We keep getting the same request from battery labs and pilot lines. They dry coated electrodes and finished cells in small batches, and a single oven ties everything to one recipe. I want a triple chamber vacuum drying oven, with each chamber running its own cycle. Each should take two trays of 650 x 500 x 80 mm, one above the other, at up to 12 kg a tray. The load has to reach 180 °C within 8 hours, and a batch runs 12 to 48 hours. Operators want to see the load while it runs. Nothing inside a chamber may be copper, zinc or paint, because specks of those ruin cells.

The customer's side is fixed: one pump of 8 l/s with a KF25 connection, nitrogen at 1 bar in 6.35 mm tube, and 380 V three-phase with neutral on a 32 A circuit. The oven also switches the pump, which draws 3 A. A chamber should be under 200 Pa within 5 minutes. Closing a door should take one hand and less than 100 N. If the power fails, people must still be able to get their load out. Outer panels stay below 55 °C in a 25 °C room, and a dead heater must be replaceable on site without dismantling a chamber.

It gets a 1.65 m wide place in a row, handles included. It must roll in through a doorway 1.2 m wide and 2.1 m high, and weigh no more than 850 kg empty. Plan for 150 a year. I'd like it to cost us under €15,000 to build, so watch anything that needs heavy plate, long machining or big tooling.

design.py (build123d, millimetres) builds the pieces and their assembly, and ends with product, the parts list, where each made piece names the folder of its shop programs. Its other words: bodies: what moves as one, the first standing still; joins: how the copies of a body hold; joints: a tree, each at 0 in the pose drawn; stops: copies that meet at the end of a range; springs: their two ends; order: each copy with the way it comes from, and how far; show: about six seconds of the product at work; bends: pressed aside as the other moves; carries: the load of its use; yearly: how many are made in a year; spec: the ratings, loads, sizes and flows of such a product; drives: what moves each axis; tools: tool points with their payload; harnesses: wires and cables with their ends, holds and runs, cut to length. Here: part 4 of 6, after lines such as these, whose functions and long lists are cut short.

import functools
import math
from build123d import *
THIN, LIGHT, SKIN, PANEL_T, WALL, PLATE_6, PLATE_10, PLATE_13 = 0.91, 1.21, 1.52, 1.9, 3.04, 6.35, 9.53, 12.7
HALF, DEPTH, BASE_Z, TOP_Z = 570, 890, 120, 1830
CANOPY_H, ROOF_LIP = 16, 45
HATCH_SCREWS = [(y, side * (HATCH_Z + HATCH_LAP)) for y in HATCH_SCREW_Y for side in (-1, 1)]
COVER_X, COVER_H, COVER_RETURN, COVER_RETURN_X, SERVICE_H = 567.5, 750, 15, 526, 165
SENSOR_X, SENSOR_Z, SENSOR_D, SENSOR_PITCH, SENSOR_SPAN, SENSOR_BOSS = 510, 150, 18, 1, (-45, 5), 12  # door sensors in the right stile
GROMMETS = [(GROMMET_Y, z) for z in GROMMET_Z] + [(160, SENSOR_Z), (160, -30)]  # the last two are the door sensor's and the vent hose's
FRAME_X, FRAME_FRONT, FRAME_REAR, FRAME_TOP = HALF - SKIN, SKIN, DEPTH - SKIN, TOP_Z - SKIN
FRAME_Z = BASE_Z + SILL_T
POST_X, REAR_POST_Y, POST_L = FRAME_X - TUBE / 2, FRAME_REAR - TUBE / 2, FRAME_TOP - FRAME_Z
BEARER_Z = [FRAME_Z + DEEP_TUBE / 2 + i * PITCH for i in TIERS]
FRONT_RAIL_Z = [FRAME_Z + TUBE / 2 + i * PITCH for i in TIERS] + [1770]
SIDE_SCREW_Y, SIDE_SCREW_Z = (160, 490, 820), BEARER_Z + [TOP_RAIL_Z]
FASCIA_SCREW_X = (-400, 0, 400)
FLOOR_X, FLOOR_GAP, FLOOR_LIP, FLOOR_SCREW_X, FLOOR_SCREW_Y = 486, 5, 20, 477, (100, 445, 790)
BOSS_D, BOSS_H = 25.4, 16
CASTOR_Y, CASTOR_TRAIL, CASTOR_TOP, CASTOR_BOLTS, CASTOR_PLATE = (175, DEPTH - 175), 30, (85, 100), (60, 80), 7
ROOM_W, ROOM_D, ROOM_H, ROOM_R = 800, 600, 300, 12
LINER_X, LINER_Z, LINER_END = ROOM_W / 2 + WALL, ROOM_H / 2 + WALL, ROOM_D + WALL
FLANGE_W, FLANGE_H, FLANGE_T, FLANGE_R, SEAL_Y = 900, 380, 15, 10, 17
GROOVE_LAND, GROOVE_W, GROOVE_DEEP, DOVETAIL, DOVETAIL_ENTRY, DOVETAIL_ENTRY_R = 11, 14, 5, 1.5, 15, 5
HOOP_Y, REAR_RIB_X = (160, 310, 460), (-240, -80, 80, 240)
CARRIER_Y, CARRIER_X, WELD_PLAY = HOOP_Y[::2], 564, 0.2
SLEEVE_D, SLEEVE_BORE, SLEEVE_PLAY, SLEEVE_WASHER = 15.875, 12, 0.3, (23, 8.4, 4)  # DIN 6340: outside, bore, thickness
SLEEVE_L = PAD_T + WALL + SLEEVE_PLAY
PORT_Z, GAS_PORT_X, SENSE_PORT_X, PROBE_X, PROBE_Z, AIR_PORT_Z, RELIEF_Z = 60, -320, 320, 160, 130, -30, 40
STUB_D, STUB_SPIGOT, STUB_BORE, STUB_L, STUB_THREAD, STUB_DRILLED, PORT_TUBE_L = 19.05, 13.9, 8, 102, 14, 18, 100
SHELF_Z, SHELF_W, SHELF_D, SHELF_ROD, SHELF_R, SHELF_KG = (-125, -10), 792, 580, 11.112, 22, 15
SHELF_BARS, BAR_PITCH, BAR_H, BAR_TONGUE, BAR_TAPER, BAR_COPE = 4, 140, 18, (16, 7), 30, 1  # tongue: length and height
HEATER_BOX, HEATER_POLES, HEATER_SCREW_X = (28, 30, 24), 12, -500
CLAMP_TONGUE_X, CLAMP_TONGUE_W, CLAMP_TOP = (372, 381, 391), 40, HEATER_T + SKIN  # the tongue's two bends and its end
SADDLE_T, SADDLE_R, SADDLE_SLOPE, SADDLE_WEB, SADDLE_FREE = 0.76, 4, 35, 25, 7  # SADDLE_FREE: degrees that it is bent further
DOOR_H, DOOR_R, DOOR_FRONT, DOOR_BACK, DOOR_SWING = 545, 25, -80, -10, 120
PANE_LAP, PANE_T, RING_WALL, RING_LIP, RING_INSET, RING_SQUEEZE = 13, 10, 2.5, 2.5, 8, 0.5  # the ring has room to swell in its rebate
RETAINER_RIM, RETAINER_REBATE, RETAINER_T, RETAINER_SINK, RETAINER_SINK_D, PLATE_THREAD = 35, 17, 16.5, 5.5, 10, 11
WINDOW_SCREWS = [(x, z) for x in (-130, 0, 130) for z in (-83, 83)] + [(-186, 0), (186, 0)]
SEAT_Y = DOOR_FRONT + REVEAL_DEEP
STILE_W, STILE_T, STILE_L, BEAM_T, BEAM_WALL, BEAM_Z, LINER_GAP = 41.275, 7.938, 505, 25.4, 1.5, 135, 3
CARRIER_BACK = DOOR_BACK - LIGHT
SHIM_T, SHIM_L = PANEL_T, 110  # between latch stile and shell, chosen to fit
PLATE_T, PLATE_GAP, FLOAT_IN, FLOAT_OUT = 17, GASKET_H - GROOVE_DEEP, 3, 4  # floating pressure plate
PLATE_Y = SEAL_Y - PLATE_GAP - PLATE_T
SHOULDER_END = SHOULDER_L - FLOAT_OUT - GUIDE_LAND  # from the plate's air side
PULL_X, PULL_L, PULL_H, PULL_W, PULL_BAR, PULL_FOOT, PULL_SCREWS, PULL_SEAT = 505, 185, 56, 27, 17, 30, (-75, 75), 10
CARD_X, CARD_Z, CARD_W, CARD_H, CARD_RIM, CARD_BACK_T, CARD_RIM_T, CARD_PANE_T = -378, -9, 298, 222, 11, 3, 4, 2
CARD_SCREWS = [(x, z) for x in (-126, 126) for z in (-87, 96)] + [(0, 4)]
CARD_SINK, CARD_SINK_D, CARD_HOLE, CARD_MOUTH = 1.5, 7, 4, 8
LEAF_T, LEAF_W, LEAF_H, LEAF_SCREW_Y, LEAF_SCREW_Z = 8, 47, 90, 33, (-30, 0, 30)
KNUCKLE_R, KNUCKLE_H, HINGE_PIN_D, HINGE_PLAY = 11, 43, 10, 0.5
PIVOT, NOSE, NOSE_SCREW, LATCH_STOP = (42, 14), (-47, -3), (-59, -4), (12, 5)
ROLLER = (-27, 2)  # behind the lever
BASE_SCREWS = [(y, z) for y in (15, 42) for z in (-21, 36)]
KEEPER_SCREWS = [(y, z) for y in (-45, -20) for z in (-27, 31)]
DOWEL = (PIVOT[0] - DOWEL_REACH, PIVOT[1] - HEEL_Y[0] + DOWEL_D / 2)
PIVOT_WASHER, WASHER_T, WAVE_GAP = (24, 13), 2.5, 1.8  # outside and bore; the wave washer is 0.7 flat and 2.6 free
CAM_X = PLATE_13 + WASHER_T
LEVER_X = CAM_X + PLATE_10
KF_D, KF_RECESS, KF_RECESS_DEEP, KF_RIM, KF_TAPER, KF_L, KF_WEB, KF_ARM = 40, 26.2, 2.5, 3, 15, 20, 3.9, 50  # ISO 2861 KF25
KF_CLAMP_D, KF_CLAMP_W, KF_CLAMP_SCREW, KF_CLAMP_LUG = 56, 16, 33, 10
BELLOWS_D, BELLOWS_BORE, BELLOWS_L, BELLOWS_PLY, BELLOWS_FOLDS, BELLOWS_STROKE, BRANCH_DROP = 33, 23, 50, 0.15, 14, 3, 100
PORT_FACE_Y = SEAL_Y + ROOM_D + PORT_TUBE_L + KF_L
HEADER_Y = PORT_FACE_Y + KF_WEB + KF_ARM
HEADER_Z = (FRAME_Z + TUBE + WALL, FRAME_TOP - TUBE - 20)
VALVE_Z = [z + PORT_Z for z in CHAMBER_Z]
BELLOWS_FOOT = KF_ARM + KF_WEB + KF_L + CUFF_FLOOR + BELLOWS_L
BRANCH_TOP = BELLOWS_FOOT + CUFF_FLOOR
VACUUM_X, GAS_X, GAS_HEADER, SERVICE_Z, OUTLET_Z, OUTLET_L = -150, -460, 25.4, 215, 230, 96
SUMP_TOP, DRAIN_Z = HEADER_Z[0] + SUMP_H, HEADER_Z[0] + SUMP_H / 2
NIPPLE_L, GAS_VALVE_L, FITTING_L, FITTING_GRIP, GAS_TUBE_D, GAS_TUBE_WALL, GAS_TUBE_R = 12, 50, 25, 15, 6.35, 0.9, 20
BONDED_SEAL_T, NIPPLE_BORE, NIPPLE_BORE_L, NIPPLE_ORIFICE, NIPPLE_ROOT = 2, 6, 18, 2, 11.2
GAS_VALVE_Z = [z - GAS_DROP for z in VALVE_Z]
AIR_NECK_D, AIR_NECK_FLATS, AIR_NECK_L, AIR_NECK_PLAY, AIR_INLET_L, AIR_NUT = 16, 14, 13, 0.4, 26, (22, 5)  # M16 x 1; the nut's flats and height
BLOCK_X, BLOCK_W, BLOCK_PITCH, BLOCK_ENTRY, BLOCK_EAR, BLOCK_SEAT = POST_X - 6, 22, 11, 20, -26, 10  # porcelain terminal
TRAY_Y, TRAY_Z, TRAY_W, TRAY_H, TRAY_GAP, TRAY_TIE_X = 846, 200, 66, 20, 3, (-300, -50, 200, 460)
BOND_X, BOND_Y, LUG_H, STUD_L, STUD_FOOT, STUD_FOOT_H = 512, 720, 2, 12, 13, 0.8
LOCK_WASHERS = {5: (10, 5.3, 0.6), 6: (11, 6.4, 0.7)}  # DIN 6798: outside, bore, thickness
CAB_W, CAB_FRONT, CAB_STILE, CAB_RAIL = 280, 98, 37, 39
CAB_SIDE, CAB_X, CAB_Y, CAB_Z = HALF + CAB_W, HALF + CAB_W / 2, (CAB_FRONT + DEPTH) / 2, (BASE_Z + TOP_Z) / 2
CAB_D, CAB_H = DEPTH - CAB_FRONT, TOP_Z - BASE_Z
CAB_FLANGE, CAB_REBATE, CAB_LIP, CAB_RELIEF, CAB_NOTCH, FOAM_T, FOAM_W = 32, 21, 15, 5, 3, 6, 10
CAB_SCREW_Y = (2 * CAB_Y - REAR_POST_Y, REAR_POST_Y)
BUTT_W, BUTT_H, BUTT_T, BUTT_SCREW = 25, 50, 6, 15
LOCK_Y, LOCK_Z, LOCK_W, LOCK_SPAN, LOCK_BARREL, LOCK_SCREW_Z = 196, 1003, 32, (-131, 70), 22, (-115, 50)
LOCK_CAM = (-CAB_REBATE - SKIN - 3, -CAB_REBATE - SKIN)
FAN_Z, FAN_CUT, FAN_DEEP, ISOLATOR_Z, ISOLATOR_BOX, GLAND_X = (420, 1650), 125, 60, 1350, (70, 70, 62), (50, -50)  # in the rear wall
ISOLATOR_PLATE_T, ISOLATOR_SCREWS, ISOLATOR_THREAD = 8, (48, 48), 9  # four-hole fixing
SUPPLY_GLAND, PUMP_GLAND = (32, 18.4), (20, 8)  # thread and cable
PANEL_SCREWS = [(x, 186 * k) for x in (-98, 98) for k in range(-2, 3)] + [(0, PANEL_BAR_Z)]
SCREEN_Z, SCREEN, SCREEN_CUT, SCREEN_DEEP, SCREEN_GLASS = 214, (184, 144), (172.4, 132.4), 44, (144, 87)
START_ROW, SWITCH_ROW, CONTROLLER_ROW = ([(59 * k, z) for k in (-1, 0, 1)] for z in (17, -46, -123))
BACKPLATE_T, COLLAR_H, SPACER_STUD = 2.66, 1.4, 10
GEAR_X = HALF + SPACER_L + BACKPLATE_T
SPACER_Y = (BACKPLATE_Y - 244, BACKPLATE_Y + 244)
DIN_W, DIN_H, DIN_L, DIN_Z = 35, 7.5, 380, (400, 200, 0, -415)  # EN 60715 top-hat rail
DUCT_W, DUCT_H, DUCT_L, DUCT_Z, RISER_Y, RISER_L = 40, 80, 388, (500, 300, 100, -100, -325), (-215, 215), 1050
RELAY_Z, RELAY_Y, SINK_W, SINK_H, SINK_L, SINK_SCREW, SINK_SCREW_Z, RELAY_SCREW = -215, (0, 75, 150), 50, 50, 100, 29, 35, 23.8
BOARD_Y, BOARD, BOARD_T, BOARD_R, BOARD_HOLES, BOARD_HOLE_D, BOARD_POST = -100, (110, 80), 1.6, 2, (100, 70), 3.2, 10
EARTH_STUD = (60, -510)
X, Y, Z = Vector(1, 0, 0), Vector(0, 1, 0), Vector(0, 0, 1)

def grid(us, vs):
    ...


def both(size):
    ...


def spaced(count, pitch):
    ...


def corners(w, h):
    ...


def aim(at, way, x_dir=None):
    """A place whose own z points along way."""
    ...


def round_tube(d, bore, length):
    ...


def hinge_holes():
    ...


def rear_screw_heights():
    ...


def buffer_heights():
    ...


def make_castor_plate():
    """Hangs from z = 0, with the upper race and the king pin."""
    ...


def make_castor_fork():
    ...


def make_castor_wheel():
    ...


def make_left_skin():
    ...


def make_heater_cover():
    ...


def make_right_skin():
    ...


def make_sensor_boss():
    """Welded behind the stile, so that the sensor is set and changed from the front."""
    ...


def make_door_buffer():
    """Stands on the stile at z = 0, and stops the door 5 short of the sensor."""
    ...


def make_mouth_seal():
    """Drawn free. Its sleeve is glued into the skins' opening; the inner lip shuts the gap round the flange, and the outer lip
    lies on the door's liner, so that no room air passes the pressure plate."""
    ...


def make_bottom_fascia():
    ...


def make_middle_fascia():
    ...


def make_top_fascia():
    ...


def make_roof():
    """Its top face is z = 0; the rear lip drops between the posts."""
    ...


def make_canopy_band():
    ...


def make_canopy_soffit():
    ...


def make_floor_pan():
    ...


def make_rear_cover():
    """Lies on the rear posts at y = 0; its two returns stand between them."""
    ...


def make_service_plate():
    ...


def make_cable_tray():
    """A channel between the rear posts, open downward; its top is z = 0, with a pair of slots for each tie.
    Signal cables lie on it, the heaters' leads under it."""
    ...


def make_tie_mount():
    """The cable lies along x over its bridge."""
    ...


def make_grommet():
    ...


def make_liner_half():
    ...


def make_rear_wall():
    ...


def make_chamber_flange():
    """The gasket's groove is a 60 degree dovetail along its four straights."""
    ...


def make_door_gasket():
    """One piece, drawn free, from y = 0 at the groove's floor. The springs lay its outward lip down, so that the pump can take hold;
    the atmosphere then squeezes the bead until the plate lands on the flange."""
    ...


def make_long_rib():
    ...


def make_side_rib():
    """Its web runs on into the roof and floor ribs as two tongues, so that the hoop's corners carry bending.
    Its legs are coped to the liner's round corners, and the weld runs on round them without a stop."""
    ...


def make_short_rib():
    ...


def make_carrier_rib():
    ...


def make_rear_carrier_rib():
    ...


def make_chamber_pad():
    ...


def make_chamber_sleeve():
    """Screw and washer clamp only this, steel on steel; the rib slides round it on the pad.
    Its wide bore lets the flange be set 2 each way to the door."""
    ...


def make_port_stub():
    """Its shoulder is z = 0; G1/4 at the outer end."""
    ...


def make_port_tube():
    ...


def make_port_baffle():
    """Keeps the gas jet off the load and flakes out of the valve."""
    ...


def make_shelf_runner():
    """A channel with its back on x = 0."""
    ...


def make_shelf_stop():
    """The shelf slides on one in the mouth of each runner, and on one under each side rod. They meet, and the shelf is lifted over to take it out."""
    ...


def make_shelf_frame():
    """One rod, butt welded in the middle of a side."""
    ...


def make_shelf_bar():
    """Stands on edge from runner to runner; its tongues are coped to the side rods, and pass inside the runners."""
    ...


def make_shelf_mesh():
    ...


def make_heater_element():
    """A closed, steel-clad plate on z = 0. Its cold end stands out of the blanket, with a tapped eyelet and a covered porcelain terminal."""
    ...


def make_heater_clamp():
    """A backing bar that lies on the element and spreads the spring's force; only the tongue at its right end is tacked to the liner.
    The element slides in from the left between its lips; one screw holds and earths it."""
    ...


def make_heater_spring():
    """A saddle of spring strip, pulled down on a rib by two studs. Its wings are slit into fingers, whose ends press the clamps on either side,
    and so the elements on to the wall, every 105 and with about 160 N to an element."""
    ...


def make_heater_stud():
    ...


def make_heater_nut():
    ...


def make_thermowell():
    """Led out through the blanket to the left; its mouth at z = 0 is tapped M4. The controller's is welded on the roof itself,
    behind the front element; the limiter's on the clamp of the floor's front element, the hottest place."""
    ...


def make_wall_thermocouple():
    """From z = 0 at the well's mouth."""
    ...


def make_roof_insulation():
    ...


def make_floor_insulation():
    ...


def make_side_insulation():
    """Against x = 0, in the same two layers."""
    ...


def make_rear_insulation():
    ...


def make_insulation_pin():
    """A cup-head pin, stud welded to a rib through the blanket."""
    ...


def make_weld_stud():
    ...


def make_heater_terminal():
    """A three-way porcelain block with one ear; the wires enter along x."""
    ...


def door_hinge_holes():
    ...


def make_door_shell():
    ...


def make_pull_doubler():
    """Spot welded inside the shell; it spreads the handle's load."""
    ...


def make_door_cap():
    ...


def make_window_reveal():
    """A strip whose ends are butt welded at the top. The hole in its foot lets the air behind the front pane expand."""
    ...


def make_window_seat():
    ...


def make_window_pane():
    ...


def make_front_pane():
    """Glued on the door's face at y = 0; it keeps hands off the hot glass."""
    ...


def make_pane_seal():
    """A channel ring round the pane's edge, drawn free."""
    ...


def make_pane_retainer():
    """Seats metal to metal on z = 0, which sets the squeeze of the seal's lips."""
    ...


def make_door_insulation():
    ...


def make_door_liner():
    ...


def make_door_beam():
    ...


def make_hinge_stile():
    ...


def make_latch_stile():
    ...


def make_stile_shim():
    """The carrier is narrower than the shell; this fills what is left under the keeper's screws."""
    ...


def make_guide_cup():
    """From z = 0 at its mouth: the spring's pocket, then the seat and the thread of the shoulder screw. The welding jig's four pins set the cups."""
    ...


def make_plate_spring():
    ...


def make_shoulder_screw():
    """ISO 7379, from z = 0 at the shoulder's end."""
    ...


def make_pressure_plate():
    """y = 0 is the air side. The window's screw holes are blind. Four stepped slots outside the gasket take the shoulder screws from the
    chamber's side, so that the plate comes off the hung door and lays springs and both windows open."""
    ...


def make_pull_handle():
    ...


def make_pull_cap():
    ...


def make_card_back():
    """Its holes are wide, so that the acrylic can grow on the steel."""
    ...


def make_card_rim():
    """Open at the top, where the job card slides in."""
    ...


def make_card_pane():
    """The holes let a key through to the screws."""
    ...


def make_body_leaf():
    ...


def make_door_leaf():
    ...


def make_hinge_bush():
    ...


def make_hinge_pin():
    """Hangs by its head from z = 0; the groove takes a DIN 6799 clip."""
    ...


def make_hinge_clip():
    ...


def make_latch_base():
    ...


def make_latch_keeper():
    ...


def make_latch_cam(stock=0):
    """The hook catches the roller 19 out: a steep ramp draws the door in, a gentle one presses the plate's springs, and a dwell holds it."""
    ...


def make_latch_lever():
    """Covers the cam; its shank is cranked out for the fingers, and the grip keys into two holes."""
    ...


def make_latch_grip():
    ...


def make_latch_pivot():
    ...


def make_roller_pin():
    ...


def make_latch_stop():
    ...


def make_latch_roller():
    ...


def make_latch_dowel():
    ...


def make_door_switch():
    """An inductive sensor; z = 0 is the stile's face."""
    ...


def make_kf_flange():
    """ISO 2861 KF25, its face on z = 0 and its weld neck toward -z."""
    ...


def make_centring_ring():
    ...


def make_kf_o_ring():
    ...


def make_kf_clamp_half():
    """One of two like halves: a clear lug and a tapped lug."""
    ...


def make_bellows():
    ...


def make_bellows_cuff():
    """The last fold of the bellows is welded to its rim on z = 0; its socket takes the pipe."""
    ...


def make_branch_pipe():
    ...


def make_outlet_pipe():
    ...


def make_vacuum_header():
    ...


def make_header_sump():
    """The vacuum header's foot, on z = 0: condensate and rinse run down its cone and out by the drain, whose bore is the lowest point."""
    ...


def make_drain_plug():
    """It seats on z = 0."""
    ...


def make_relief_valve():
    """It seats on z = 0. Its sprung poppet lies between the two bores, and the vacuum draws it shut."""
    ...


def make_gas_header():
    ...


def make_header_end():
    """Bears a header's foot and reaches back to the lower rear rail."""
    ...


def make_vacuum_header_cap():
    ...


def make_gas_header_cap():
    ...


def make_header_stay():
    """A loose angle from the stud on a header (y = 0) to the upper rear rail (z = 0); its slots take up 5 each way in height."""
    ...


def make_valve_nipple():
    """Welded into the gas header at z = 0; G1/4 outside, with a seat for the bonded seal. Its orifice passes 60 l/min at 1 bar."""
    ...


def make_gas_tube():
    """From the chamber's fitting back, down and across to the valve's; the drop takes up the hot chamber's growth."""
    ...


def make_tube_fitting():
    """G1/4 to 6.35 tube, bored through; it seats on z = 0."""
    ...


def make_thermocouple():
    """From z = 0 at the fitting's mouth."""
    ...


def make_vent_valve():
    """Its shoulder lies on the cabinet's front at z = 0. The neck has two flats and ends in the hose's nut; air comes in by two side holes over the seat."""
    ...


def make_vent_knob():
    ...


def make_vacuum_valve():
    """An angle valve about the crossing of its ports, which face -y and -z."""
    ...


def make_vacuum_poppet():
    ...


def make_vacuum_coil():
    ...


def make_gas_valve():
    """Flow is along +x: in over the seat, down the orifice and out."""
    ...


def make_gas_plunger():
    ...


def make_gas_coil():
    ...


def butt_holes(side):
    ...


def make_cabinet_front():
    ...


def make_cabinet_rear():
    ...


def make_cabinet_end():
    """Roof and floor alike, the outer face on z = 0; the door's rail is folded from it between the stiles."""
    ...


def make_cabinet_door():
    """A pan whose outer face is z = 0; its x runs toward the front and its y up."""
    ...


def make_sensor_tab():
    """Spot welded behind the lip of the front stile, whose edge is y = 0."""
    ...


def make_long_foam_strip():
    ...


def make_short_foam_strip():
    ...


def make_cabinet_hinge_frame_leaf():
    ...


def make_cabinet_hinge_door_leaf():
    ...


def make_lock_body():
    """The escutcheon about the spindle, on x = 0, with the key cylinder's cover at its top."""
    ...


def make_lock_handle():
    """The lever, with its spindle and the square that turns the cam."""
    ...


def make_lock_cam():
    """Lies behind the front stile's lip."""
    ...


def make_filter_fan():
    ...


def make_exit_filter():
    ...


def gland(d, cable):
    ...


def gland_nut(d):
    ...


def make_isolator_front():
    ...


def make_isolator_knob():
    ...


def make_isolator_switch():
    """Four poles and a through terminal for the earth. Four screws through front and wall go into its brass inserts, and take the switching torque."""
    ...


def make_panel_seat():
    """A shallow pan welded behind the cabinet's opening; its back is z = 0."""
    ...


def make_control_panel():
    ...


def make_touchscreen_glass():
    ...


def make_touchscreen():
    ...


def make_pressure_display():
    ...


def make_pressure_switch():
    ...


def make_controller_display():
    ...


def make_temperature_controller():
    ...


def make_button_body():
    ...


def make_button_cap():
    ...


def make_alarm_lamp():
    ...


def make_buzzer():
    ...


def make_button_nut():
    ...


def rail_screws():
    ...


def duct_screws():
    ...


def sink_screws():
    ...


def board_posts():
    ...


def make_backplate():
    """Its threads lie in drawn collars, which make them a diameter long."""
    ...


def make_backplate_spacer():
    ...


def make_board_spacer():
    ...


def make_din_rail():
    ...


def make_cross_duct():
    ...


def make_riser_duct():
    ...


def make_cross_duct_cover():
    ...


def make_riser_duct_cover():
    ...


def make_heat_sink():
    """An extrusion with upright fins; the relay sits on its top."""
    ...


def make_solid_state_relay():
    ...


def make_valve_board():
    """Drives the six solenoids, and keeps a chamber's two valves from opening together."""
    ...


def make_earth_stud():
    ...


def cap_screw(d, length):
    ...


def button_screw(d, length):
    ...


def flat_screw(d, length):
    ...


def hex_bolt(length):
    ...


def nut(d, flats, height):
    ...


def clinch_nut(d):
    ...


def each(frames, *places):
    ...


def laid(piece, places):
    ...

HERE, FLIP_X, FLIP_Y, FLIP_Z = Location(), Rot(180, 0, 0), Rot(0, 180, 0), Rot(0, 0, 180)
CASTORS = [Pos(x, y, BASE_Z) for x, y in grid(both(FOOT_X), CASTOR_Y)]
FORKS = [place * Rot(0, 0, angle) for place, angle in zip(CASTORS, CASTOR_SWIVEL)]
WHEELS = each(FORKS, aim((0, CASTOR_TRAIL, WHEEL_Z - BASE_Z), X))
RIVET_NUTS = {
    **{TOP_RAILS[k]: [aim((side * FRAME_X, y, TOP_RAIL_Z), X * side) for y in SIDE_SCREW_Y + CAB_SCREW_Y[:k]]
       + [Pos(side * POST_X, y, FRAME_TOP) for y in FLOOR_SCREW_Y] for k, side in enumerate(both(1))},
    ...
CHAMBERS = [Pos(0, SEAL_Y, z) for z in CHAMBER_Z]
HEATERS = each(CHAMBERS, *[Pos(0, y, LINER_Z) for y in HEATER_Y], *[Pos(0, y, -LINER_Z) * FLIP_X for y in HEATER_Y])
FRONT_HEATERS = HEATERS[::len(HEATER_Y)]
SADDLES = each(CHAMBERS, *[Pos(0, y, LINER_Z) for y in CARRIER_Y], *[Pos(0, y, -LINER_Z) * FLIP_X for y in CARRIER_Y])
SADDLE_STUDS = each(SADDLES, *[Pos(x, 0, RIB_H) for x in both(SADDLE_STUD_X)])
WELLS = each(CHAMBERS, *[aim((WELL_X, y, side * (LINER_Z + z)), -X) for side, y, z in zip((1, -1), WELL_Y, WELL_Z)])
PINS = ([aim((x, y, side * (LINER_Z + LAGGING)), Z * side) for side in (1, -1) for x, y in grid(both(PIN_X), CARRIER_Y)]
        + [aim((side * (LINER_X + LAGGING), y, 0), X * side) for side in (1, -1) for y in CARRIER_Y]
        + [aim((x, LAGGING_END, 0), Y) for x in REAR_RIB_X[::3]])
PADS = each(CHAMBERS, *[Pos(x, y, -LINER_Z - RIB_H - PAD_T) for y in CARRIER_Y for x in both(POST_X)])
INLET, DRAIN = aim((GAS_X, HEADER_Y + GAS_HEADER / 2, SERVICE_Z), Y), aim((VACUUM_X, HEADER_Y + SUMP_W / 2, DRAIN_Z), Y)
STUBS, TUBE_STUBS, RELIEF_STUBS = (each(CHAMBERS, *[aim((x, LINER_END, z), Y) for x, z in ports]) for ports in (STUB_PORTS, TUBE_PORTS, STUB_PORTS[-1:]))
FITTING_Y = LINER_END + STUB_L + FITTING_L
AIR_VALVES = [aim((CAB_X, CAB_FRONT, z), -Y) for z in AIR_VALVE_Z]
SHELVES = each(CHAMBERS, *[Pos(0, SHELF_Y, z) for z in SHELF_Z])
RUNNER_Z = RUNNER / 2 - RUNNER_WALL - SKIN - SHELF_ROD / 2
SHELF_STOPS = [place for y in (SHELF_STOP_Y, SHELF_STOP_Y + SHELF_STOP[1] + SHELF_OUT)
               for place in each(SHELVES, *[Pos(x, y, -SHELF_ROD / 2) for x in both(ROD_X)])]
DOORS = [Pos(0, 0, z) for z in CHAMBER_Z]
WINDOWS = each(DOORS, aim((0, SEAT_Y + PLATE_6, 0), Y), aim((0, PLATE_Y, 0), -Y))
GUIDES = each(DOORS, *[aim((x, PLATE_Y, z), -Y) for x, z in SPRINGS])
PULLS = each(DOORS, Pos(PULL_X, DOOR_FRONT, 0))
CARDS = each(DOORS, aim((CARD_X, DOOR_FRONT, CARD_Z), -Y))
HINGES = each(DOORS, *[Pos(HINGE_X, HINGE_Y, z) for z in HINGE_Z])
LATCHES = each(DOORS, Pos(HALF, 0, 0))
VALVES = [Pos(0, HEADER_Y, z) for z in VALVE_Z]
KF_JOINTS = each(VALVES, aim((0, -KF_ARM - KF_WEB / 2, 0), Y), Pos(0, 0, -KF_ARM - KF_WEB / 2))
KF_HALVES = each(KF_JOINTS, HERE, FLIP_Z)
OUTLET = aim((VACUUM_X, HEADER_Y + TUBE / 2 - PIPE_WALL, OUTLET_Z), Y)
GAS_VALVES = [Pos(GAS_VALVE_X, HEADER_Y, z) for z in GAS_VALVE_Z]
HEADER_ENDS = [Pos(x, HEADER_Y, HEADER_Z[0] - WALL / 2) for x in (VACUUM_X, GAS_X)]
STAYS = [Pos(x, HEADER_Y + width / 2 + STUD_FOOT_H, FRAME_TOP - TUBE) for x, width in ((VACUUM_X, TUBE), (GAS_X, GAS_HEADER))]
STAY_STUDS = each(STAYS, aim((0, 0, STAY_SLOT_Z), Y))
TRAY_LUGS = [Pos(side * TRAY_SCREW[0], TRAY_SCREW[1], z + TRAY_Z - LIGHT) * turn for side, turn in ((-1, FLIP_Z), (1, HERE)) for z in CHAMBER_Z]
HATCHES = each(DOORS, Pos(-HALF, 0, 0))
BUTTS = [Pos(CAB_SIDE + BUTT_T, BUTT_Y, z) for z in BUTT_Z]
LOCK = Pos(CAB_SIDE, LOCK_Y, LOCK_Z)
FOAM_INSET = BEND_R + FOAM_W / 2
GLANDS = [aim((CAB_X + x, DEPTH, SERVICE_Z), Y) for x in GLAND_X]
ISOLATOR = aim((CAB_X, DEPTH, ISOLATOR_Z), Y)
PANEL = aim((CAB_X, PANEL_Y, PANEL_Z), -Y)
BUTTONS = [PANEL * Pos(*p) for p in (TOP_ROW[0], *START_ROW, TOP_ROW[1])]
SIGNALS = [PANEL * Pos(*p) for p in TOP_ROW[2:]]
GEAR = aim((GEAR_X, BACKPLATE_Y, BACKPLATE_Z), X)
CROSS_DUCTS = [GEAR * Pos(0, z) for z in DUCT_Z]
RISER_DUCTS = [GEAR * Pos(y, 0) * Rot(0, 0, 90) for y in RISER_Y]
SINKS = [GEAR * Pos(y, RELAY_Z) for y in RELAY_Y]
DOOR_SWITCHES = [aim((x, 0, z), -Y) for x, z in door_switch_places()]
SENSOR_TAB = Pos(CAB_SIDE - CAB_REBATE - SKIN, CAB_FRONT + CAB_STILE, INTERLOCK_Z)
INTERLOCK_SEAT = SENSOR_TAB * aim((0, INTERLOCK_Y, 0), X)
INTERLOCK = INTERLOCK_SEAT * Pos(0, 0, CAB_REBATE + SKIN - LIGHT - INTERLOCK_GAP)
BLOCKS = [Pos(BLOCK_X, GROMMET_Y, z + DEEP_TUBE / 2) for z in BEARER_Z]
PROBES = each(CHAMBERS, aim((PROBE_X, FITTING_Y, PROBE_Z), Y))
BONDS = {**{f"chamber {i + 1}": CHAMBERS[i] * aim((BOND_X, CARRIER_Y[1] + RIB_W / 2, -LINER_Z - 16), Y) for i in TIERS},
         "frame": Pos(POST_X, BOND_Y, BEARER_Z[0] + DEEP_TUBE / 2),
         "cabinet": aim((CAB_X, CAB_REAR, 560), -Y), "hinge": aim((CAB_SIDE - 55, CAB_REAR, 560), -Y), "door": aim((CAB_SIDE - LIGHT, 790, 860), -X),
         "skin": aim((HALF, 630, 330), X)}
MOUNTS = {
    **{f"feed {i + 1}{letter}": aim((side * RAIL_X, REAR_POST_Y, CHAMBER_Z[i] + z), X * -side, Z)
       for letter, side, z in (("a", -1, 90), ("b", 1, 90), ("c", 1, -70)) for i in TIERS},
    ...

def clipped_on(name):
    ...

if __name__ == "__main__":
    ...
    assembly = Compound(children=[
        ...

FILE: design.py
        *laid(make_castor_plate(), CASTORS),  # Castor plate
        *laid(make_castor_fork(), FORKS),  # Castor fork
        *laid(make_castor_wheel(), WHEELS),  # Castor wheel
        *laid(hex_bolt(16), each(CASTORS, *[aim((x, y, -CASTOR_PLATE), -Z) for x, y in corners(*CASTOR_BOLTS)])),  # Castor bolt

        Pos(-HALF, 0, BASE_Z) * make_left_skin(),  # Left skin-1
        Pos(HALF, 0, BASE_Z) * make_right_skin(),  # Right skin-1
        *laid(make_heater_cover(), HATCHES),  # Heater cover
        *laid(button_screw(4, 8), each(HATCHES, *[aim((-SKIN, *p), -X) for p in HATCH_SCREWS])),  # Heater cover screw
        *laid(clinch_nut(4), each(HATCHES, *[aim((SKIN, *p), X) for p in HATCH_SCREWS])),  # Heater cover nut
        *laid(make_mouth_seal(), DOORS),  # Mouth seal
        *laid(make_door_buffer(), [aim((POST_X, 0, z), -Y) for z in buffer_heights()]),  # Door buffer
        Pos(0, 0, FRONT_RAIL_Z[0]) * make_bottom_fascia(),  # Bottom fascia-1
        *laid(make_middle_fascia(), [Pos(0, 0, z) for z in FRONT_RAIL_Z[1:3]]),  # Middle fascia
        Pos(0, 0, FRONT_RAIL_Z[3]) * make_top_fascia(),  # Top fascia-1
        Pos(0, 0, TOP_Z) * make_roof(),  # Roof-1
        Pos(0, 0, TOP_Z - CANOPY_H) * make_canopy_band(),  # Canopy band-1
        Pos(0, 0, TOP_Z - CANOPY_H) * make_canopy_soffit(),  # Canopy soffit-1
        Pos(0, 0, FRAME_Z) * make_floor_pan(),  # Floor pan-1
        *laid(make_rear_cover(), [Pos(0, FRAME_REAR, BASE_Z + SERVICE_H + k * COVER_H) for k in range(2)]),  # Rear cover
        Pos(0, FRAME_REAR, BASE_Z) * make_service_plate(),  # Service plate-1
        *laid(make_grommet(), each(LATCHES, *[aim((0, *p), X) for p in GROMMETS])),  # Grommet
        *laid(button_screw(5, 10), [aim((side * HALF, y, z), X * side) for side in both(1) for y, z in grid(SIDE_SCREW_Y, SIDE_SCREW_Z)]),  # Skin screw
        *laid(button_screw(5, 10), [aim((x, 0, z), -Y) for x, z in grid(FASCIA_SCREW_X, FRONT_RAIL_Z)]),  # Fascia screw
        *laid(button_screw(5, 10), [Pos(x, y, TOP_Z) for x, y in grid(both(POST_X), FLOOR_SCREW_Y)]),  # Roof screw
        *laid(button_screw(5, 10), [Pos(x, y, FRAME_Z + THIN) for x, y in grid(both(FLOOR_SCREW_X), FLOOR_SCREW_Y)]),  # Floor screw
        *laid(button_screw(5, 10), [aim((x, FRAME_REAR + LIGHT, z), Y) for x, z in grid(both(POST_X), rear_screw_heights())]),  # Cover screw

        *laid(make_liner_half(), each(CHAMBERS, Pos(0, FLANGE_T, 0) * FLIP_Y, Pos(0, FLANGE_T, 0))),  # Liner half
        *laid(make_rear_wall(), each(CHAMBERS, Pos(0, ROOM_D, 0))),  # Rear wall
        *laid(make_chamber_flange(), CHAMBERS),  # Chamber flange
        *laid(make_door_gasket(), each(CHAMBERS, Pos(0, GROOVE_DEEP, 0))),  # Door gasket
        *laid(make_long_rib(), each(CHAMBERS, *[Pos(0, y, LINER_Z) for y in HOOP_Y], Pos(0, HOOP_Y[1], -LINER_Z) * FLIP_X)),  # Long rib
        *laid(make_carrier_rib(), each(CHAMBERS, Pos(0, CARRIER_Y[0], -LINER_Z) * FLIP_X)),  # Carrier rib
        *laid(make_rear_carrier_rib(), each(CHAMBERS, Pos(0, CARRIER_Y[1], -LINER_Z) * FLIP_X)),  # Rear carrier rib
        *laid(make_side_rib(), each(CHAMBERS, *[aim((side * LINER_X, y, 0), X * side, Z) for side in both(1) for y in HOOP_Y])),  # Side rib
        *laid(make_short_rib(), each(CHAMBERS, *[aim((x, LINER_END, 0), Y, Z) for x in REAR_RIB_X])),  # Short rib
        *laid(make_chamber_pad(), PADS),  # Chamber pad
        *laid(make_chamber_sleeve(), PADS),  # Chamber sleeve
        *laid(round_tube(*SLEEVE_WASHER), each(PADS, Pos(0, 0, SLEEVE_L))),  # Chamber washer
        *laid(cap_screw(8, 35), each(PADS, Pos(0, 0, SLEEVE_L + SLEEVE_WASHER[2]))),  # Chamber screw
        *laid(make_port_stub(), [*STUBS, INLET, DRAIN]),  # Port stub
        *laid(make_port_tube(), each(CHAMBERS, aim((0, ROOM_D, PORT_Z), Y))),  # Port tube
        *laid(make_port_baffle(), each(CHAMBERS, *[Pos(x, ROOM_D, PORT_Z) for x in (GAS_PORT_X, 0)])),  # Port baffle
        *laid(make_shelf_runner(), each(SHELVES, Pos(-ROOM_W / 2, 0, RUNNER_Z), Pos(ROOM_W / 2, 0, RUNNER_Z) * FLIP_Z)),  # Shelf runner
        *laid(make_shelf_stop(), SHELF_STOPS),  # Shelf stop
        *laid(make_shelf_frame(), SHELVES),  # Shelf frame
        *laid(make_shelf_bar(), each(SHELVES, *[Pos(0, y, 0) for y in spaced(SHELF_BARS, BAR_PITCH)])),  # Shelf bar
        *laid(make_shelf_mesh(), each(SHELVES, Pos(0, 0, SHELF_ROD / 2))),  # Shelf mesh

        *laid(make_heater_element(), FRONT_HEATERS),  # Front heater element
        *laid(make_heater_element(), [place for place in HEATERS if place not in FRONT_HEATERS]),  # Heater element
        *laid(make_heater_clamp(), HEATERS),  # Heater clamp
        *laid(make_heater_spring(), SADDLES),  # Heater spring
        *laid(make_heater_stud(), SADDLE_STUDS),  # Heater stud
        *laid(make_heater_nut(), each(SADDLE_STUDS, Pos(0, 0, SADDLE_T))),  # Heater nut
        *laid(button_screw(4, 6), each(HEATERS, Pos(HEATER_SCREW_X, 0, CLAMP_TOP))),  # Heater screw
        *laid(make_thermowell(), WELLS),  # Thermowell
        *laid(make_wall_thermocouple(), WELLS),  # Wall thermocouple
        *laid(make_roof_insulation(), each(CHAMBERS, Pos(0, 0, LINER_Z))),  # Roof insulation
        *laid(make_floor_insulation(), each(CHAMBERS, Pos(0, 0, -LINER_Z))),  # Floor insulation
        *laid(make_side_insulation(), each(CHAMBERS, Pos(LINER_X, 0, 0), FLIP_Y * Pos(LINER_X, 0, 0))),  # Side insulation
        *laid(make_rear_insulation(), each(CHAMBERS, Pos(0, LINER_END, 0))),  # Rear insulation
        *laid(make_insulation_pin(), each(CHAMBERS, *PINS)),  # Insulation pin
        *laid(make_heater_terminal(), BLOCKS),  # Porcelain terminal
        *laid(cap_screw(5, 20), each(BLOCKS, Pos(0, BLOCK_EAR, BLOCK_SEAT))),  # Terminal screw
        *laid(make_cable_tray(), each(DOORS, Pos(0, TRAY_Y, TRAY_Z))),  # Cable tray
        *laid(button_screw(5, 10), each(TRAY_LUGS, Pos(0, 0, LIGHT))),  # Tray screw
        *laid(make_tie_mount(), MOUNTS.values()),  # Tie mount
        *laid(make_weld_stud(), BONDS.values()),  # Earth weld stud
        *laid(round_tube(*LOCK_WASHERS[5]), each(BONDS.values(), Pos(0, 0, LUG_H))),  # Lug lock washer
        *laid(nut(5, 8, 4.7), each(BONDS.values(), Pos(0, 0, LUG_H + LOCK_WASHERS[5][2]))),  # Earth lug nut

        *laid(make_door_shell(), DOORS),  # Door shell
        *laid(make_door_cap(), each(DOORS, *[Pos(0, 0, z) for z in both((DOOR_H - SKIN) / 2)])),  # Door cap
        *laid(make_window_reveal(), each(DOORS, Pos(0, DOOR_FRONT, 0))),  # Window reveal
        *laid(make_window_seat(), each(DOORS, Pos(0, SEAT_Y, 0))),  # Window seat
        *laid(make_window_pane(), each(WINDOWS, Pos(0, 0, RING_LIP - RING_SQUEEZE))),  # Window pane
        *laid(make_front_pane(), each(DOORS, Pos(0, DOOR_FRONT, 0))),  # Front pane
        *laid(make_pane_seal(), each(WINDOWS, Pos(0, 0, RING_LIP - RING_SQUEEZE))),  # Pane seal
        *laid(make_pane_retainer(), WINDOWS),  # Pane retainer
        *laid(cap_screw(5, 20), each(WINDOWS, *[Pos(x, y, RETAINER_T - RETAINER_SINK) for x, y in WINDOW_SCREWS])),  # Retainer screw
        *laid(make_door_insulation(), each(DOORS, Pos(0, DOOR_FRONT + SKIN, 0))),  # Door insulation
        *laid(make_door_liner(), each(DOORS, Pos(0, CARRIER_BACK, 0))),  # Door liner
        *laid(make_door_beam(), each(DOORS, *[Pos(0, CARRIER_BACK - BEAM_T / 2, z) for z in both(BEAM_Z)])),  # Door beam
        *laid(make_hinge_stile(), each(DOORS, Pos(STILE_T / 2 - FRAME_X, CARRIER_BACK, 0))),  # Hinge stile
        *laid(make_latch_stile(), each(DOORS, Pos(FRAME_X - SHIM_T - STILE_T / 2, CARRIER_BACK, 0))),  # Latch stile
        *laid(make_stile_shim(), each(DOORS, Pos(FRAME_X, 0, 0))),  # Stile shim
        *laid(make_guide_cup(), each(GUIDES, Pos(0, 0, FLOAT_IN))),  # Guide cup
        *laid(make_plate_spring(), GUIDES),  # Plate spring
        *laid(make_shoulder_screw(), each(GUIDES, Pos(0, 0, SHOULDER_END) * FLIP_X)),  # Shoulder screw
        *laid(make_pressure_plate(), each(DOORS, Pos(0, PLATE_Y, 0))),  # Pressure plate
        *laid(make_pull_handle(), PULLS),  # Pull handle
        *laid(make_pull_cap(), each(PULLS, HERE, FLIP_Y)),  # Pull cap
        *laid(make_pull_doubler(), each(PULLS, Pos(0, SKIN, 0))),  # Pull doubler
        *laid(cap_screw(6, 20), each(PULLS, *[aim((0, -PULL_SEAT, z), -Y) for z in PULL_SCREWS])),  # Pull screw
        *laid(clinch_nut(6), each(PULLS, *[aim((0, SKIN + WALL, z), Y) for z in PULL_SCREWS])),  # Pull nut
        *laid(make_card_back(), CARDS),  # Card pocket back
        *laid(make_card_rim(), each(CARDS, Pos(0, 0, CARD_BACK_T))),  # Card pocket rim
        *laid(make_card_pane(), each(CARDS, Pos(0, 0, CARD_BACK_T + CARD_RIM_T - CARD_PANE_T))),  # Card pocket front
        *laid(button_screw(3, 6), each(CARDS, *[Pos(x, y, CARD_BACK_T - CARD_SINK) for x, y in CARD_SCREWS])),  # Pocket screw
        *laid(clinch_nut(3), each(CARDS, *[Pos(x, y, -SKIN) * FLIP_X for x, y in CARD_SCREWS])),  # Pocket nut

        *laid(make_body_leaf(), HINGES),  # Hinge body leaf
        *laid(make_door_leaf(), HINGES),  # Hinge door leaf
        *laid(make_hinge_bush(), each(HINGES, Pos(0, 0, KNUCKLE_H / 2), FLIP_X * Pos(0, 0, KNUCKLE_H / 2))),  # Hinge bush
        *laid(make_hinge_pin(), each(HINGES, Pos(0, 0, LEAF_H / 2))),  # Hinge pin
        *laid(make_hinge_clip(), each(HINGES, Pos(0, 0, -LEAF_H / 2 - 1.25))),  # Hinge clip
        *laid(cap_screw(6, 16), [aim((-HALF - LEAF_T, y, z), -X) for y, z in hinge_holes()]),  # Body leaf screw
        *laid(cap_screw(6, 16), each(DOORS, *[aim((-HALF - LEAF_T, y, z), -X) for y, z in door_hinge_holes()])),  # Door leaf screw

        *laid(make_latch_base(), LATCHES),  # Latch base
        *laid(make_latch_keeper(), LATCHES),  # Latch keeper
        *laid(make_latch_cam(), each(LATCHES, Pos(CAM_X, 0, 0))),  # Latch cam
        *laid(make_latch_lever(), each(LATCHES, Pos(LEVER_X, 0, 0))),  # Latch lever
        *laid(make_latch_grip(), each(LATCHES, Pos(LEVER_X, 0, 0))),  # Latch grip
        *laid(button_screw(5, 16), each(LATCHES, aim((LEVER_X + PLATE_10, *NOSE_SCREW), X))),  # Nose screw
        *laid(make_latch_pivot(), each(LATCHES, aim((PLATE_13, *PIVOT), X))),  # Latch pivot
        *laid(round_tube(*PIVOT_WASHER, WASHER_T), each(LATCHES, aim((PLATE_13, *PIVOT), X))),  # Pivot washer
        *laid(round_tube(*PIVOT_WASHER, WAVE_GAP), each(LATCHES, aim((LEVER_X + PLATE_10, *PIVOT), X))),  # Wave washer
        *laid(make_latch_stop(), each(LATCHES, aim((PLATE_13, *LATCH_STOP), X))),  # Latch stop
        *laid(make_latch_dowel(), each(LATCHES, aim((0, *DOWEL), X))),  # Latch dowel
        *laid(make_latch_roller(), each(LATCHES, aim((PLATE_13, *ROLLER), X))),  # Latch roller
        *laid(make_roller_pin(), each(LATCHES, aim((PLATE_13, *ROLLER), X))),  # Roller pin
        *laid(flat_screw(5, 20), each(LATCHES, *[aim((PLATE_13, *p), X) for p in BASE_SCREWS])),  # Latch base screw
        *laid(flat_screw(5, 25), each(LATCHES, *[aim((PLATE_13, *p), X) for p in KEEPER_SCREWS])),  # Keeper screw
        *laid(make_door_switch(), [*DOOR_SWITCHES, INTERLOCK]),  # Door sensor
        *laid(make_sensor_boss(), each(DOOR_SWITCHES, Pos(0, 0, -SKIN) * FLIP_X)),  # Sensor boss
        *laid(nut(SENSOR_D, 24, 4), [*DOOR_SWITCHES, INTERLOCK_SEAT, INTERLOCK_SEAT * Pos(0, 0, -SKIN) * FLIP_X]),  # Sensor nut

        *laid(make_kf_flange(), [aim((0, PORT_FACE_Y, z), Y) for z in VALVE_Z] + each(VALVES, Pos(0, 0, -KF_ARM - KF_WEB))
              + [OUTLET * Pos(0, 0, OUTLET_L + KF_L)]),  # KF flange
        *laid(make_centring_ring(), KF_JOINTS),  # Centring ring
        *laid(make_kf_o_ring(), KF_JOINTS),  # O-ring
        *laid(make_kf_clamp_half(), KF_HALVES),  # KF clamp half
        *laid(cap_screw(5, 20), each(KF_HALVES, aim((KF_CLAMP_SCREW, KF_CLAMP_LUG, 0), Y))),  # KF clamp screw
        *laid(make_bellows(), each(VALVES, Pos(0, 0, -BELLOWS_FOOT))),  # Bellows
        *laid(make_bellows_cuff(), each(VALVES, Pos(0, 0, -BELLOWS_FOOT) * FLIP_X, Pos(0, 0, BELLOWS_L - BELLOWS_FOOT))),  # Bellows cuff
        *laid(make_branch_pipe(), each(VALVES, Pos(0, 0, -BRANCH_TOP))),  # Branch pipe
        OUTLET * make_outlet_pipe(),  # Outlet pipe-1
        Pos(VACUUM_X, HEADER_Y, SUMP_TOP) * make_vacuum_header(),  # Vacuum header-1
        Pos(VACUUM_X, HEADER_Y, HEADER_Z[0]) * make_header_sump(),  # Header sump-1
        DRAIN * Pos(0, 0, STUB_L) * make_drain_plug(),  # Drain plug-1
        Pos(GAS_X, HEADER_Y, HEADER_Z[0]) * make_gas_header(),  # Nitrogen header-1

        *laid(make_header_end(), HEADER_ENDS),  # Header end
        Pos(VACUUM_X, HEADER_Y, HEADER_Z[1]) * make_vacuum_header_cap(),  # Vacuum header cap-1
        Pos(GAS_X, HEADER_Y, HEADER_Z[1]) * make_gas_header_cap(),  # Nitrogen header cap-1
        *laid(make_header_stay(), STAYS),  # Header stay
        *laid(make_weld_stud(), each(STAY_STUDS, Pos(0, 0, -STUD_FOOT_H))),  # Weld stud
        *laid(round_tube(10, 5.3, 1), each(STAY_STUDS, Pos(0, 0, WALL))),  # Stud washer
        *laid(nut(5, 8, 4.7), each(STAY_STUDS, Pos(0, 0, WALL + 1))),  # Stud nut
        *laid(button_screw(5, 12), each(RIVET_NUTS["Rear rail-1"] + RIVET_NUTS["Rear rail-2"], Pos(0, 0, WALL))),  # Header screw
        *laid(make_vacuum_valve(), VALVES),  # Vacuum valve
        *laid(make_vacuum_poppet(), VALVES),  # Vacuum poppet
        *laid(make_vacuum_coil(), VALVES),  # Vacuum solenoid
        *laid(make_valve_nipple(), [aim((GAS_X + GAS_HEADER / 2, HEADER_Y, z), X) for z in GAS_VALVE_Z]),  # Valve nipple
        *laid(round_tube(20.6, 13.3, BONDED_SEAL_T), each(GAS_VALVES, aim((-GAS_VALVE_L / 2, 0, 0), -X))),  # Bonded washer
        *laid(make_gas_valve(), GAS_VALVES),  # Nitrogen valve
        *laid(make_gas_plunger(), GAS_VALVES),  # Nitrogen plunger
        *laid(make_gas_coil(), GAS_VALVES),  # Nitrogen solenoid
        *laid(make_gas_tube(), each(CHAMBERS, Pos(GAS_PORT_X, FITTING_Y - FITTING_GRIP, PORT_Z))),  # Nitrogen tube
        *laid(make_tube_fitting(), each([*TUBE_STUBS, INLET], Pos(0, 0, STUB_L)) + each(GAS_VALVES, aim((GAS_VALVE_L / 2, 0, 0), X))),  # Tube fitting
        *laid(make_thermocouple(), PROBES),  # Thermocouple
        *laid(make_relief_valve(), each(RELIEF_STUBS, Pos(0, 0, STUB_L))),  # Relief valve
        *laid(make_vent_valve(), AIR_VALVES),  # Vent valve
        *laid(make_vent_knob(), AIR_VALVES),  # Vent knob
        *laid(nut(AIR_NECK_D, *AIR_NUT), each(AIR_VALVES, Pos(0, 0, -SKIN) * FLIP_X)),  # Vent lock nut

        Pos(CAB_X, CAB_FRONT, CAB_Z) * make_cabinet_front(),  # Cabinet front-1
        Pos(CAB_X, DEPTH, CAB_Z) * make_cabinet_rear(),  # Cabinet rear-1
        *laid(make_cabinet_end(), [Pos(CAB_X, CAB_Y, BASE_Z) * FLIP_X, Pos(CAB_X, CAB_Y, TOP_Z)]),  # Cabinet end
        *laid(button_screw(5, 12), [aim((HALF + SKIN, y, z), X) for y, z in grid(CAB_SCREW_Y, SIDE_SCREW_Z)]),  # Cabinet screw
        aim((CAB_SIDE, CAB_Y, CAB_Z), -X, -Y) * make_cabinet_door(),  # Cabinet door-1
        SENSOR_TAB * make_sensor_tab(),  # Sensor tab-1
        *laid(make_long_foam_strip(), [Pos(CAB_SIDE - CAB_REBATE, CAB_Y + y, CAB_Z) for y in both(CAB_D / 2 - CAB_STILE - FOAM_INSET)]),  # Long foam strip
        *laid(make_short_foam_strip(), [Pos(CAB_SIDE - CAB_REBATE, CAB_Y, CAB_Z + z) * Rot(90, 0, 0)
                                        for z in both(CAB_H / 2 - CAB_RAIL - FOAM_INSET)]),  # Short foam strip
        *laid(make_cabinet_hinge_frame_leaf(), BUTTS),  # Cabinet hinge frame leaf
        *laid(make_cabinet_hinge_door_leaf(), BUTTS),  # Cabinet hinge door leaf
        *laid(flat_screw(5, 12), [aim((CAB_SIDE + BUTT_T, y, z), X) for y, z in butt_holes(1) + butt_holes(-1)]),  # Cabinet hinge screw
        *laid(clinch_nut(5), [aim((CAB_SIDE - t, y, z), -X) for side, t in ((1, SKIN), (-1, LIGHT)) for y, z in butt_holes(side)]),  # Cabinet hinge nut
        LOCK * make_lock_body(),  # Lock body-1
        LOCK * make_lock_handle(),  # Lock handle-1
        LOCK * make_lock_cam(),  # Lock cam-1
        *laid(button_screw(4, 8), [LOCK * aim((x, 0, z), -X) for x, z in grid([-LIGHT], LOCK_SCREW_Z) + [(LOCK_CAM[0] - 1, 0)]]),  # Lock screw
        aim((CAB_X, DEPTH, FAN_Z[0]), Y) * make_filter_fan(),  # Filter fan-1
        aim((CAB_X, DEPTH, FAN_Z[1]), Y) * make_exit_filter(),  # Exit filter-1
        GLANDS[0] * gland(*SUPPLY_GLAND),  # Cable gland-1
        GLANDS[0] * Pos(0, 0, -SKIN) * FLIP_X * gland_nut(SUPPLY_GLAND[0]),  # Gland nut-1
        GLANDS[1] * gland(*PUMP_GLAND),  # Pump cable gland-1
        GLANDS[1] * Pos(0, 0, -SKIN) * FLIP_X * gland_nut(PUMP_GLAND[0]),  # Pump gland nut-1
        ISOLATOR * make_isolator_front(),  # Isolator front-1
        ISOLATOR * make_isolator_knob(),  # Isolator knob-1
        ISOLATOR * Pos(0, 0, -SKIN) * make_isolator_switch(),  # Isolator switch-1
        *laid(button_screw(4, 16), [ISOLATOR * Pos(x, y, ISOLATOR_PLATE_T) for x, y in corners(*ISOLATOR_SCREWS)]),  # Isolator screw

        PANEL * Pos(0, 0, -2 * PANEL_T) * make_panel_seat(),  # Panel seat-1
        PANEL * make_control_panel(),  # Control panel-1
        *laid(button_screw(4, 8), [PANEL * Pos(*p) for p in PANEL_SCREWS]),  # Panel screw
        *laid(clinch_nut(4), [PANEL * Pos(*p, -2 * PANEL_T) * FLIP_X for p in PANEL_SCREWS]),  # Panel nut
        PANEL * Pos(0, SCREEN_Z) * make_touchscreen(),  # Touchscreen-1
        PANEL * Pos(0, SCREEN_Z) * make_touchscreen_glass(),  # Touchscreen display-1
        *laid(make_pressure_switch(), [PANEL * Pos(*p) for p in SWITCH_ROW]),  # Pressure switch
        *laid(make_pressure_display(), [PANEL * Pos(*p) for p in SWITCH_ROW]),  # Pressure display
        *laid(make_temperature_controller(), [PANEL * Pos(*p) for p in CONTROLLER_ROW]),  # Temperature controller
        *laid(make_controller_display(), [PANEL * Pos(*p) for p in CONTROLLER_ROW]),  # Controller display
        *laid(make_button_body(), BUTTONS[:4]),  # Green button body
        *laid(make_button_cap(), BUTTONS[:4]),  # Green button
        BUTTONS[4] * make_button_body(),  # Stop button body-1
        BUTTONS[4] * make_button_cap(),  # Stop button-1
        SIGNALS[0] * make_alarm_lamp(),  # Alarm lamp-1
        SIGNALS[1] * make_buzzer(),  # Buzzer-1
        *laid(make_button_nut(), each(BUTTONS + SIGNALS, Pos(0, 0, -PANEL_T) * FLIP_X)),  # Button nut

        GEAR * make_backplate(),  # Backplate-1
        *laid(make_backplate_spacer(), [aim((HALF, y, z), X) for y, z in grid(SPACER_Y, BEARER_Z[1:])]),  # Backplate spacer
        *laid(button_screw(5, 10), [aim((GEAR_X, y, z), X) for y, z in grid(SPACER_Y, BEARER_Z[1:])]),  # Backplate screw
        *laid(make_din_rail(), [GEAR * Pos(0, z) for z in DIN_Z]),  # DIN rail
        *laid(make_cross_duct(), CROSS_DUCTS),  # Cross duct
        *laid(make_riser_duct(), RISER_DUCTS),  # Riser duct
        *laid(make_cross_duct_cover(), each(CROSS_DUCTS, Pos(0, 0, DUCT_H))),  # Cross duct cover
        *laid(make_riser_duct_cover(), each(RISER_DUCTS, Pos(0, 0, DUCT_H))),  # Riser duct cover
        *laid(button_screw(4, 8), [GEAR * Pos(u, v, z) for z, places in ((1, rail_screws()), (2, duct_screws()), (3, sink_screws()))
                                   for u, v in places]),  # Mounting screw
        *clipped_on("Main breaker"),  # Main breaker
        *clipped_on("Heater breaker"),  # Heater breaker
        *clipped_on("Control breaker"),  # Control breaker
        *clipped_on("Pump breaker"),  # Pump breaker
        *clipped_on("Power supply"),  # Power supply
        *clipped_on("PLC"),  # PLC
        *clipped_on("Analogue module"),  # Analogue module
        *clipped_on("Temperature limiter"),  # Temperature limiter
        *clipped_on("Contactor"),  # Contactor
        *clipped_on("Control relay"),  # Control relay
        *clipped_on("Signal terminals"),  # Signal terminals
        *clipped_on("Valve terminals"),  # Valve terminals
        *clipped_on("Pump terminals"),  # Pump terminals
        *clipped_on("Power terminals"),  # Power terminals
        *clipped_on("Earth terminals"),  # Earth terminals
        *laid(make_heat_sink(), SINKS),  # Heat sink
        *laid(make_solid_state_relay(), each(SINKS, Pos(0, 0, SINK_H))),  # Solid state relay
        *laid(button_screw(4, 10), each(SINKS, *[Pos(0, v, SINK_H + 3) for v in both(RELAY_SCREW)])),  # Relay screw
        GEAR * Pos(BOARD_Y, RELAY_Z, BOARD_POST) * make_valve_board(),  # Valve board-1
        *laid(make_board_spacer(), [GEAR * Pos(*p) for p in board_posts()]),  # Board spacer
        *laid(button_screw(3, 6), [GEAR * Pos(*p, BOARD_POST + BOARD_T) for p in board_posts()]),  # Board screw
        GEAR * Pos(*EARTH_STUD, -BACKPLATE_T) * make_earth_stud(),  # Earth stud-1
        GEAR * Pos(*EARTH_STUD, LUG_H) * round_tube(*LOCK_WASHERS[6]),  # Earth lock washer-1
        GEAR * Pos(*EARTH_STUD, LUG_H + LOCK_WASHERS[6][2]) * nut(6, 10, 5.2),  # Earth nut-1
    ])


# ---------------------------------------------------------------- pieces

GREY, STAINLESS, POLISHED = "#dcdde2 paint", "stainless steel 304", "polished stainless steel"
PIN_STEEL = "stainless steel 17-4PH"  # bar as sold aged, H1150


def made(material, finish, *names, **more):
    return {name: {"folder": name.lower().replace(" ", "_"), "material": material, "finish": finish, **more} for name in names}


def standard(size, *names):
    """Catalogue fasteners, in A2 stainless steel."""
    return {name: {"bought": size, "material": STAINLESS, "finish": STAINLESS} for name in names}


def unit(name, material, finish, grams, *threads):
    return {"bought": name, "material": material, "finish": finish, "grams": grams, **({"threads": list(threads)} if threads else {})}


def thread(male, d, pitch, start, end):
    """start and end are points, or heights on the piece's z axis."""
    start, end = (list(p) if isinstance(p, tuple) else [0, 0, p] for p in (start, end))
    return {"male": male, "d": d, "pitch": pitch, "from": start, "to": end}


def plate_thread(d, pitch, place):
    return thread(False, d, pitch, (PLATE_13, *place), (0, *place))


FOOT = "levelling foot M16 x 120, 78 base with rubber pad"
CASTOR = "low machine castor, swivel plate, 80 crowned cast nylon wheel, 500 kg"
PULL = "bridge handle, 150 centres, with screw caps"
VACUUM_VALVE = "KF25 solenoid angle valve, normally closed, FKM seat, 24 V 20 W"
GAS_VALVE = "G1/4 solenoid valve, normally closed, 4 orifice, FKM seat, 24 V 8 W"
AIR_VALVE = "bulkhead hand vent valve M16 x 1, compression inlet for 6.35 tube, 4 orifice, FKM seat"
BUTT = "cabinet butt hinge 50 x 50"
HANDLE_LOCK = "cabinet handle lock, quarter turn"
ISOLATOR_DRIVE = "isolator operator 64 x 64, four-hole fixing, quarter turn with detent, lockable"
HMI = "touchscreen 7 inch, 24 V 6 W"
GAUGE = "digital vacuum pressure switch 0 to -101 kPa, panel adapter, 24 V 1 W"
PID = "cascade PID temperature controller 48 x 48 with ramp, two type K inputs, 24 V 4 W"
GREEN, RED = "push button 22, green, lit, 24 V", "push button 22, red, break contact, 24 V"
# The blankets come from their maker as mats cut to shape, each sealed all round in aluminium foil
BLANKETS = (("Roof", "986 x 668 x 50 on strips of 40", 6260), ("Floor", "986 x 668 x 50 on strips of 40", 6210), ("Side", "668 x 306 x 50 on strips of 40", 2130),
            ("Rear", "806 x 306 x 50 on strips of 40", 2510), ("Door", "1090 x 542 x 42", 2780))

PIECES = {
    **made("mild steel S235", GREY, "Left sill", "Right sill", "Hinge post", "Latch post", "Rear post", "Left bearer", "Right bearer",
           "Bearer insert", "Top rail", "Front rail", "Rear rail", "Door beam", "Hinge stile", "Latch stile", "Guide cup", "Tray lug",
           "Cabinet post", "Cabinet rail"),
    **made("mild steel S235", GREY, "Foot boss", threads=[thread(False, 16, 2, 0, BOSS_H)]),
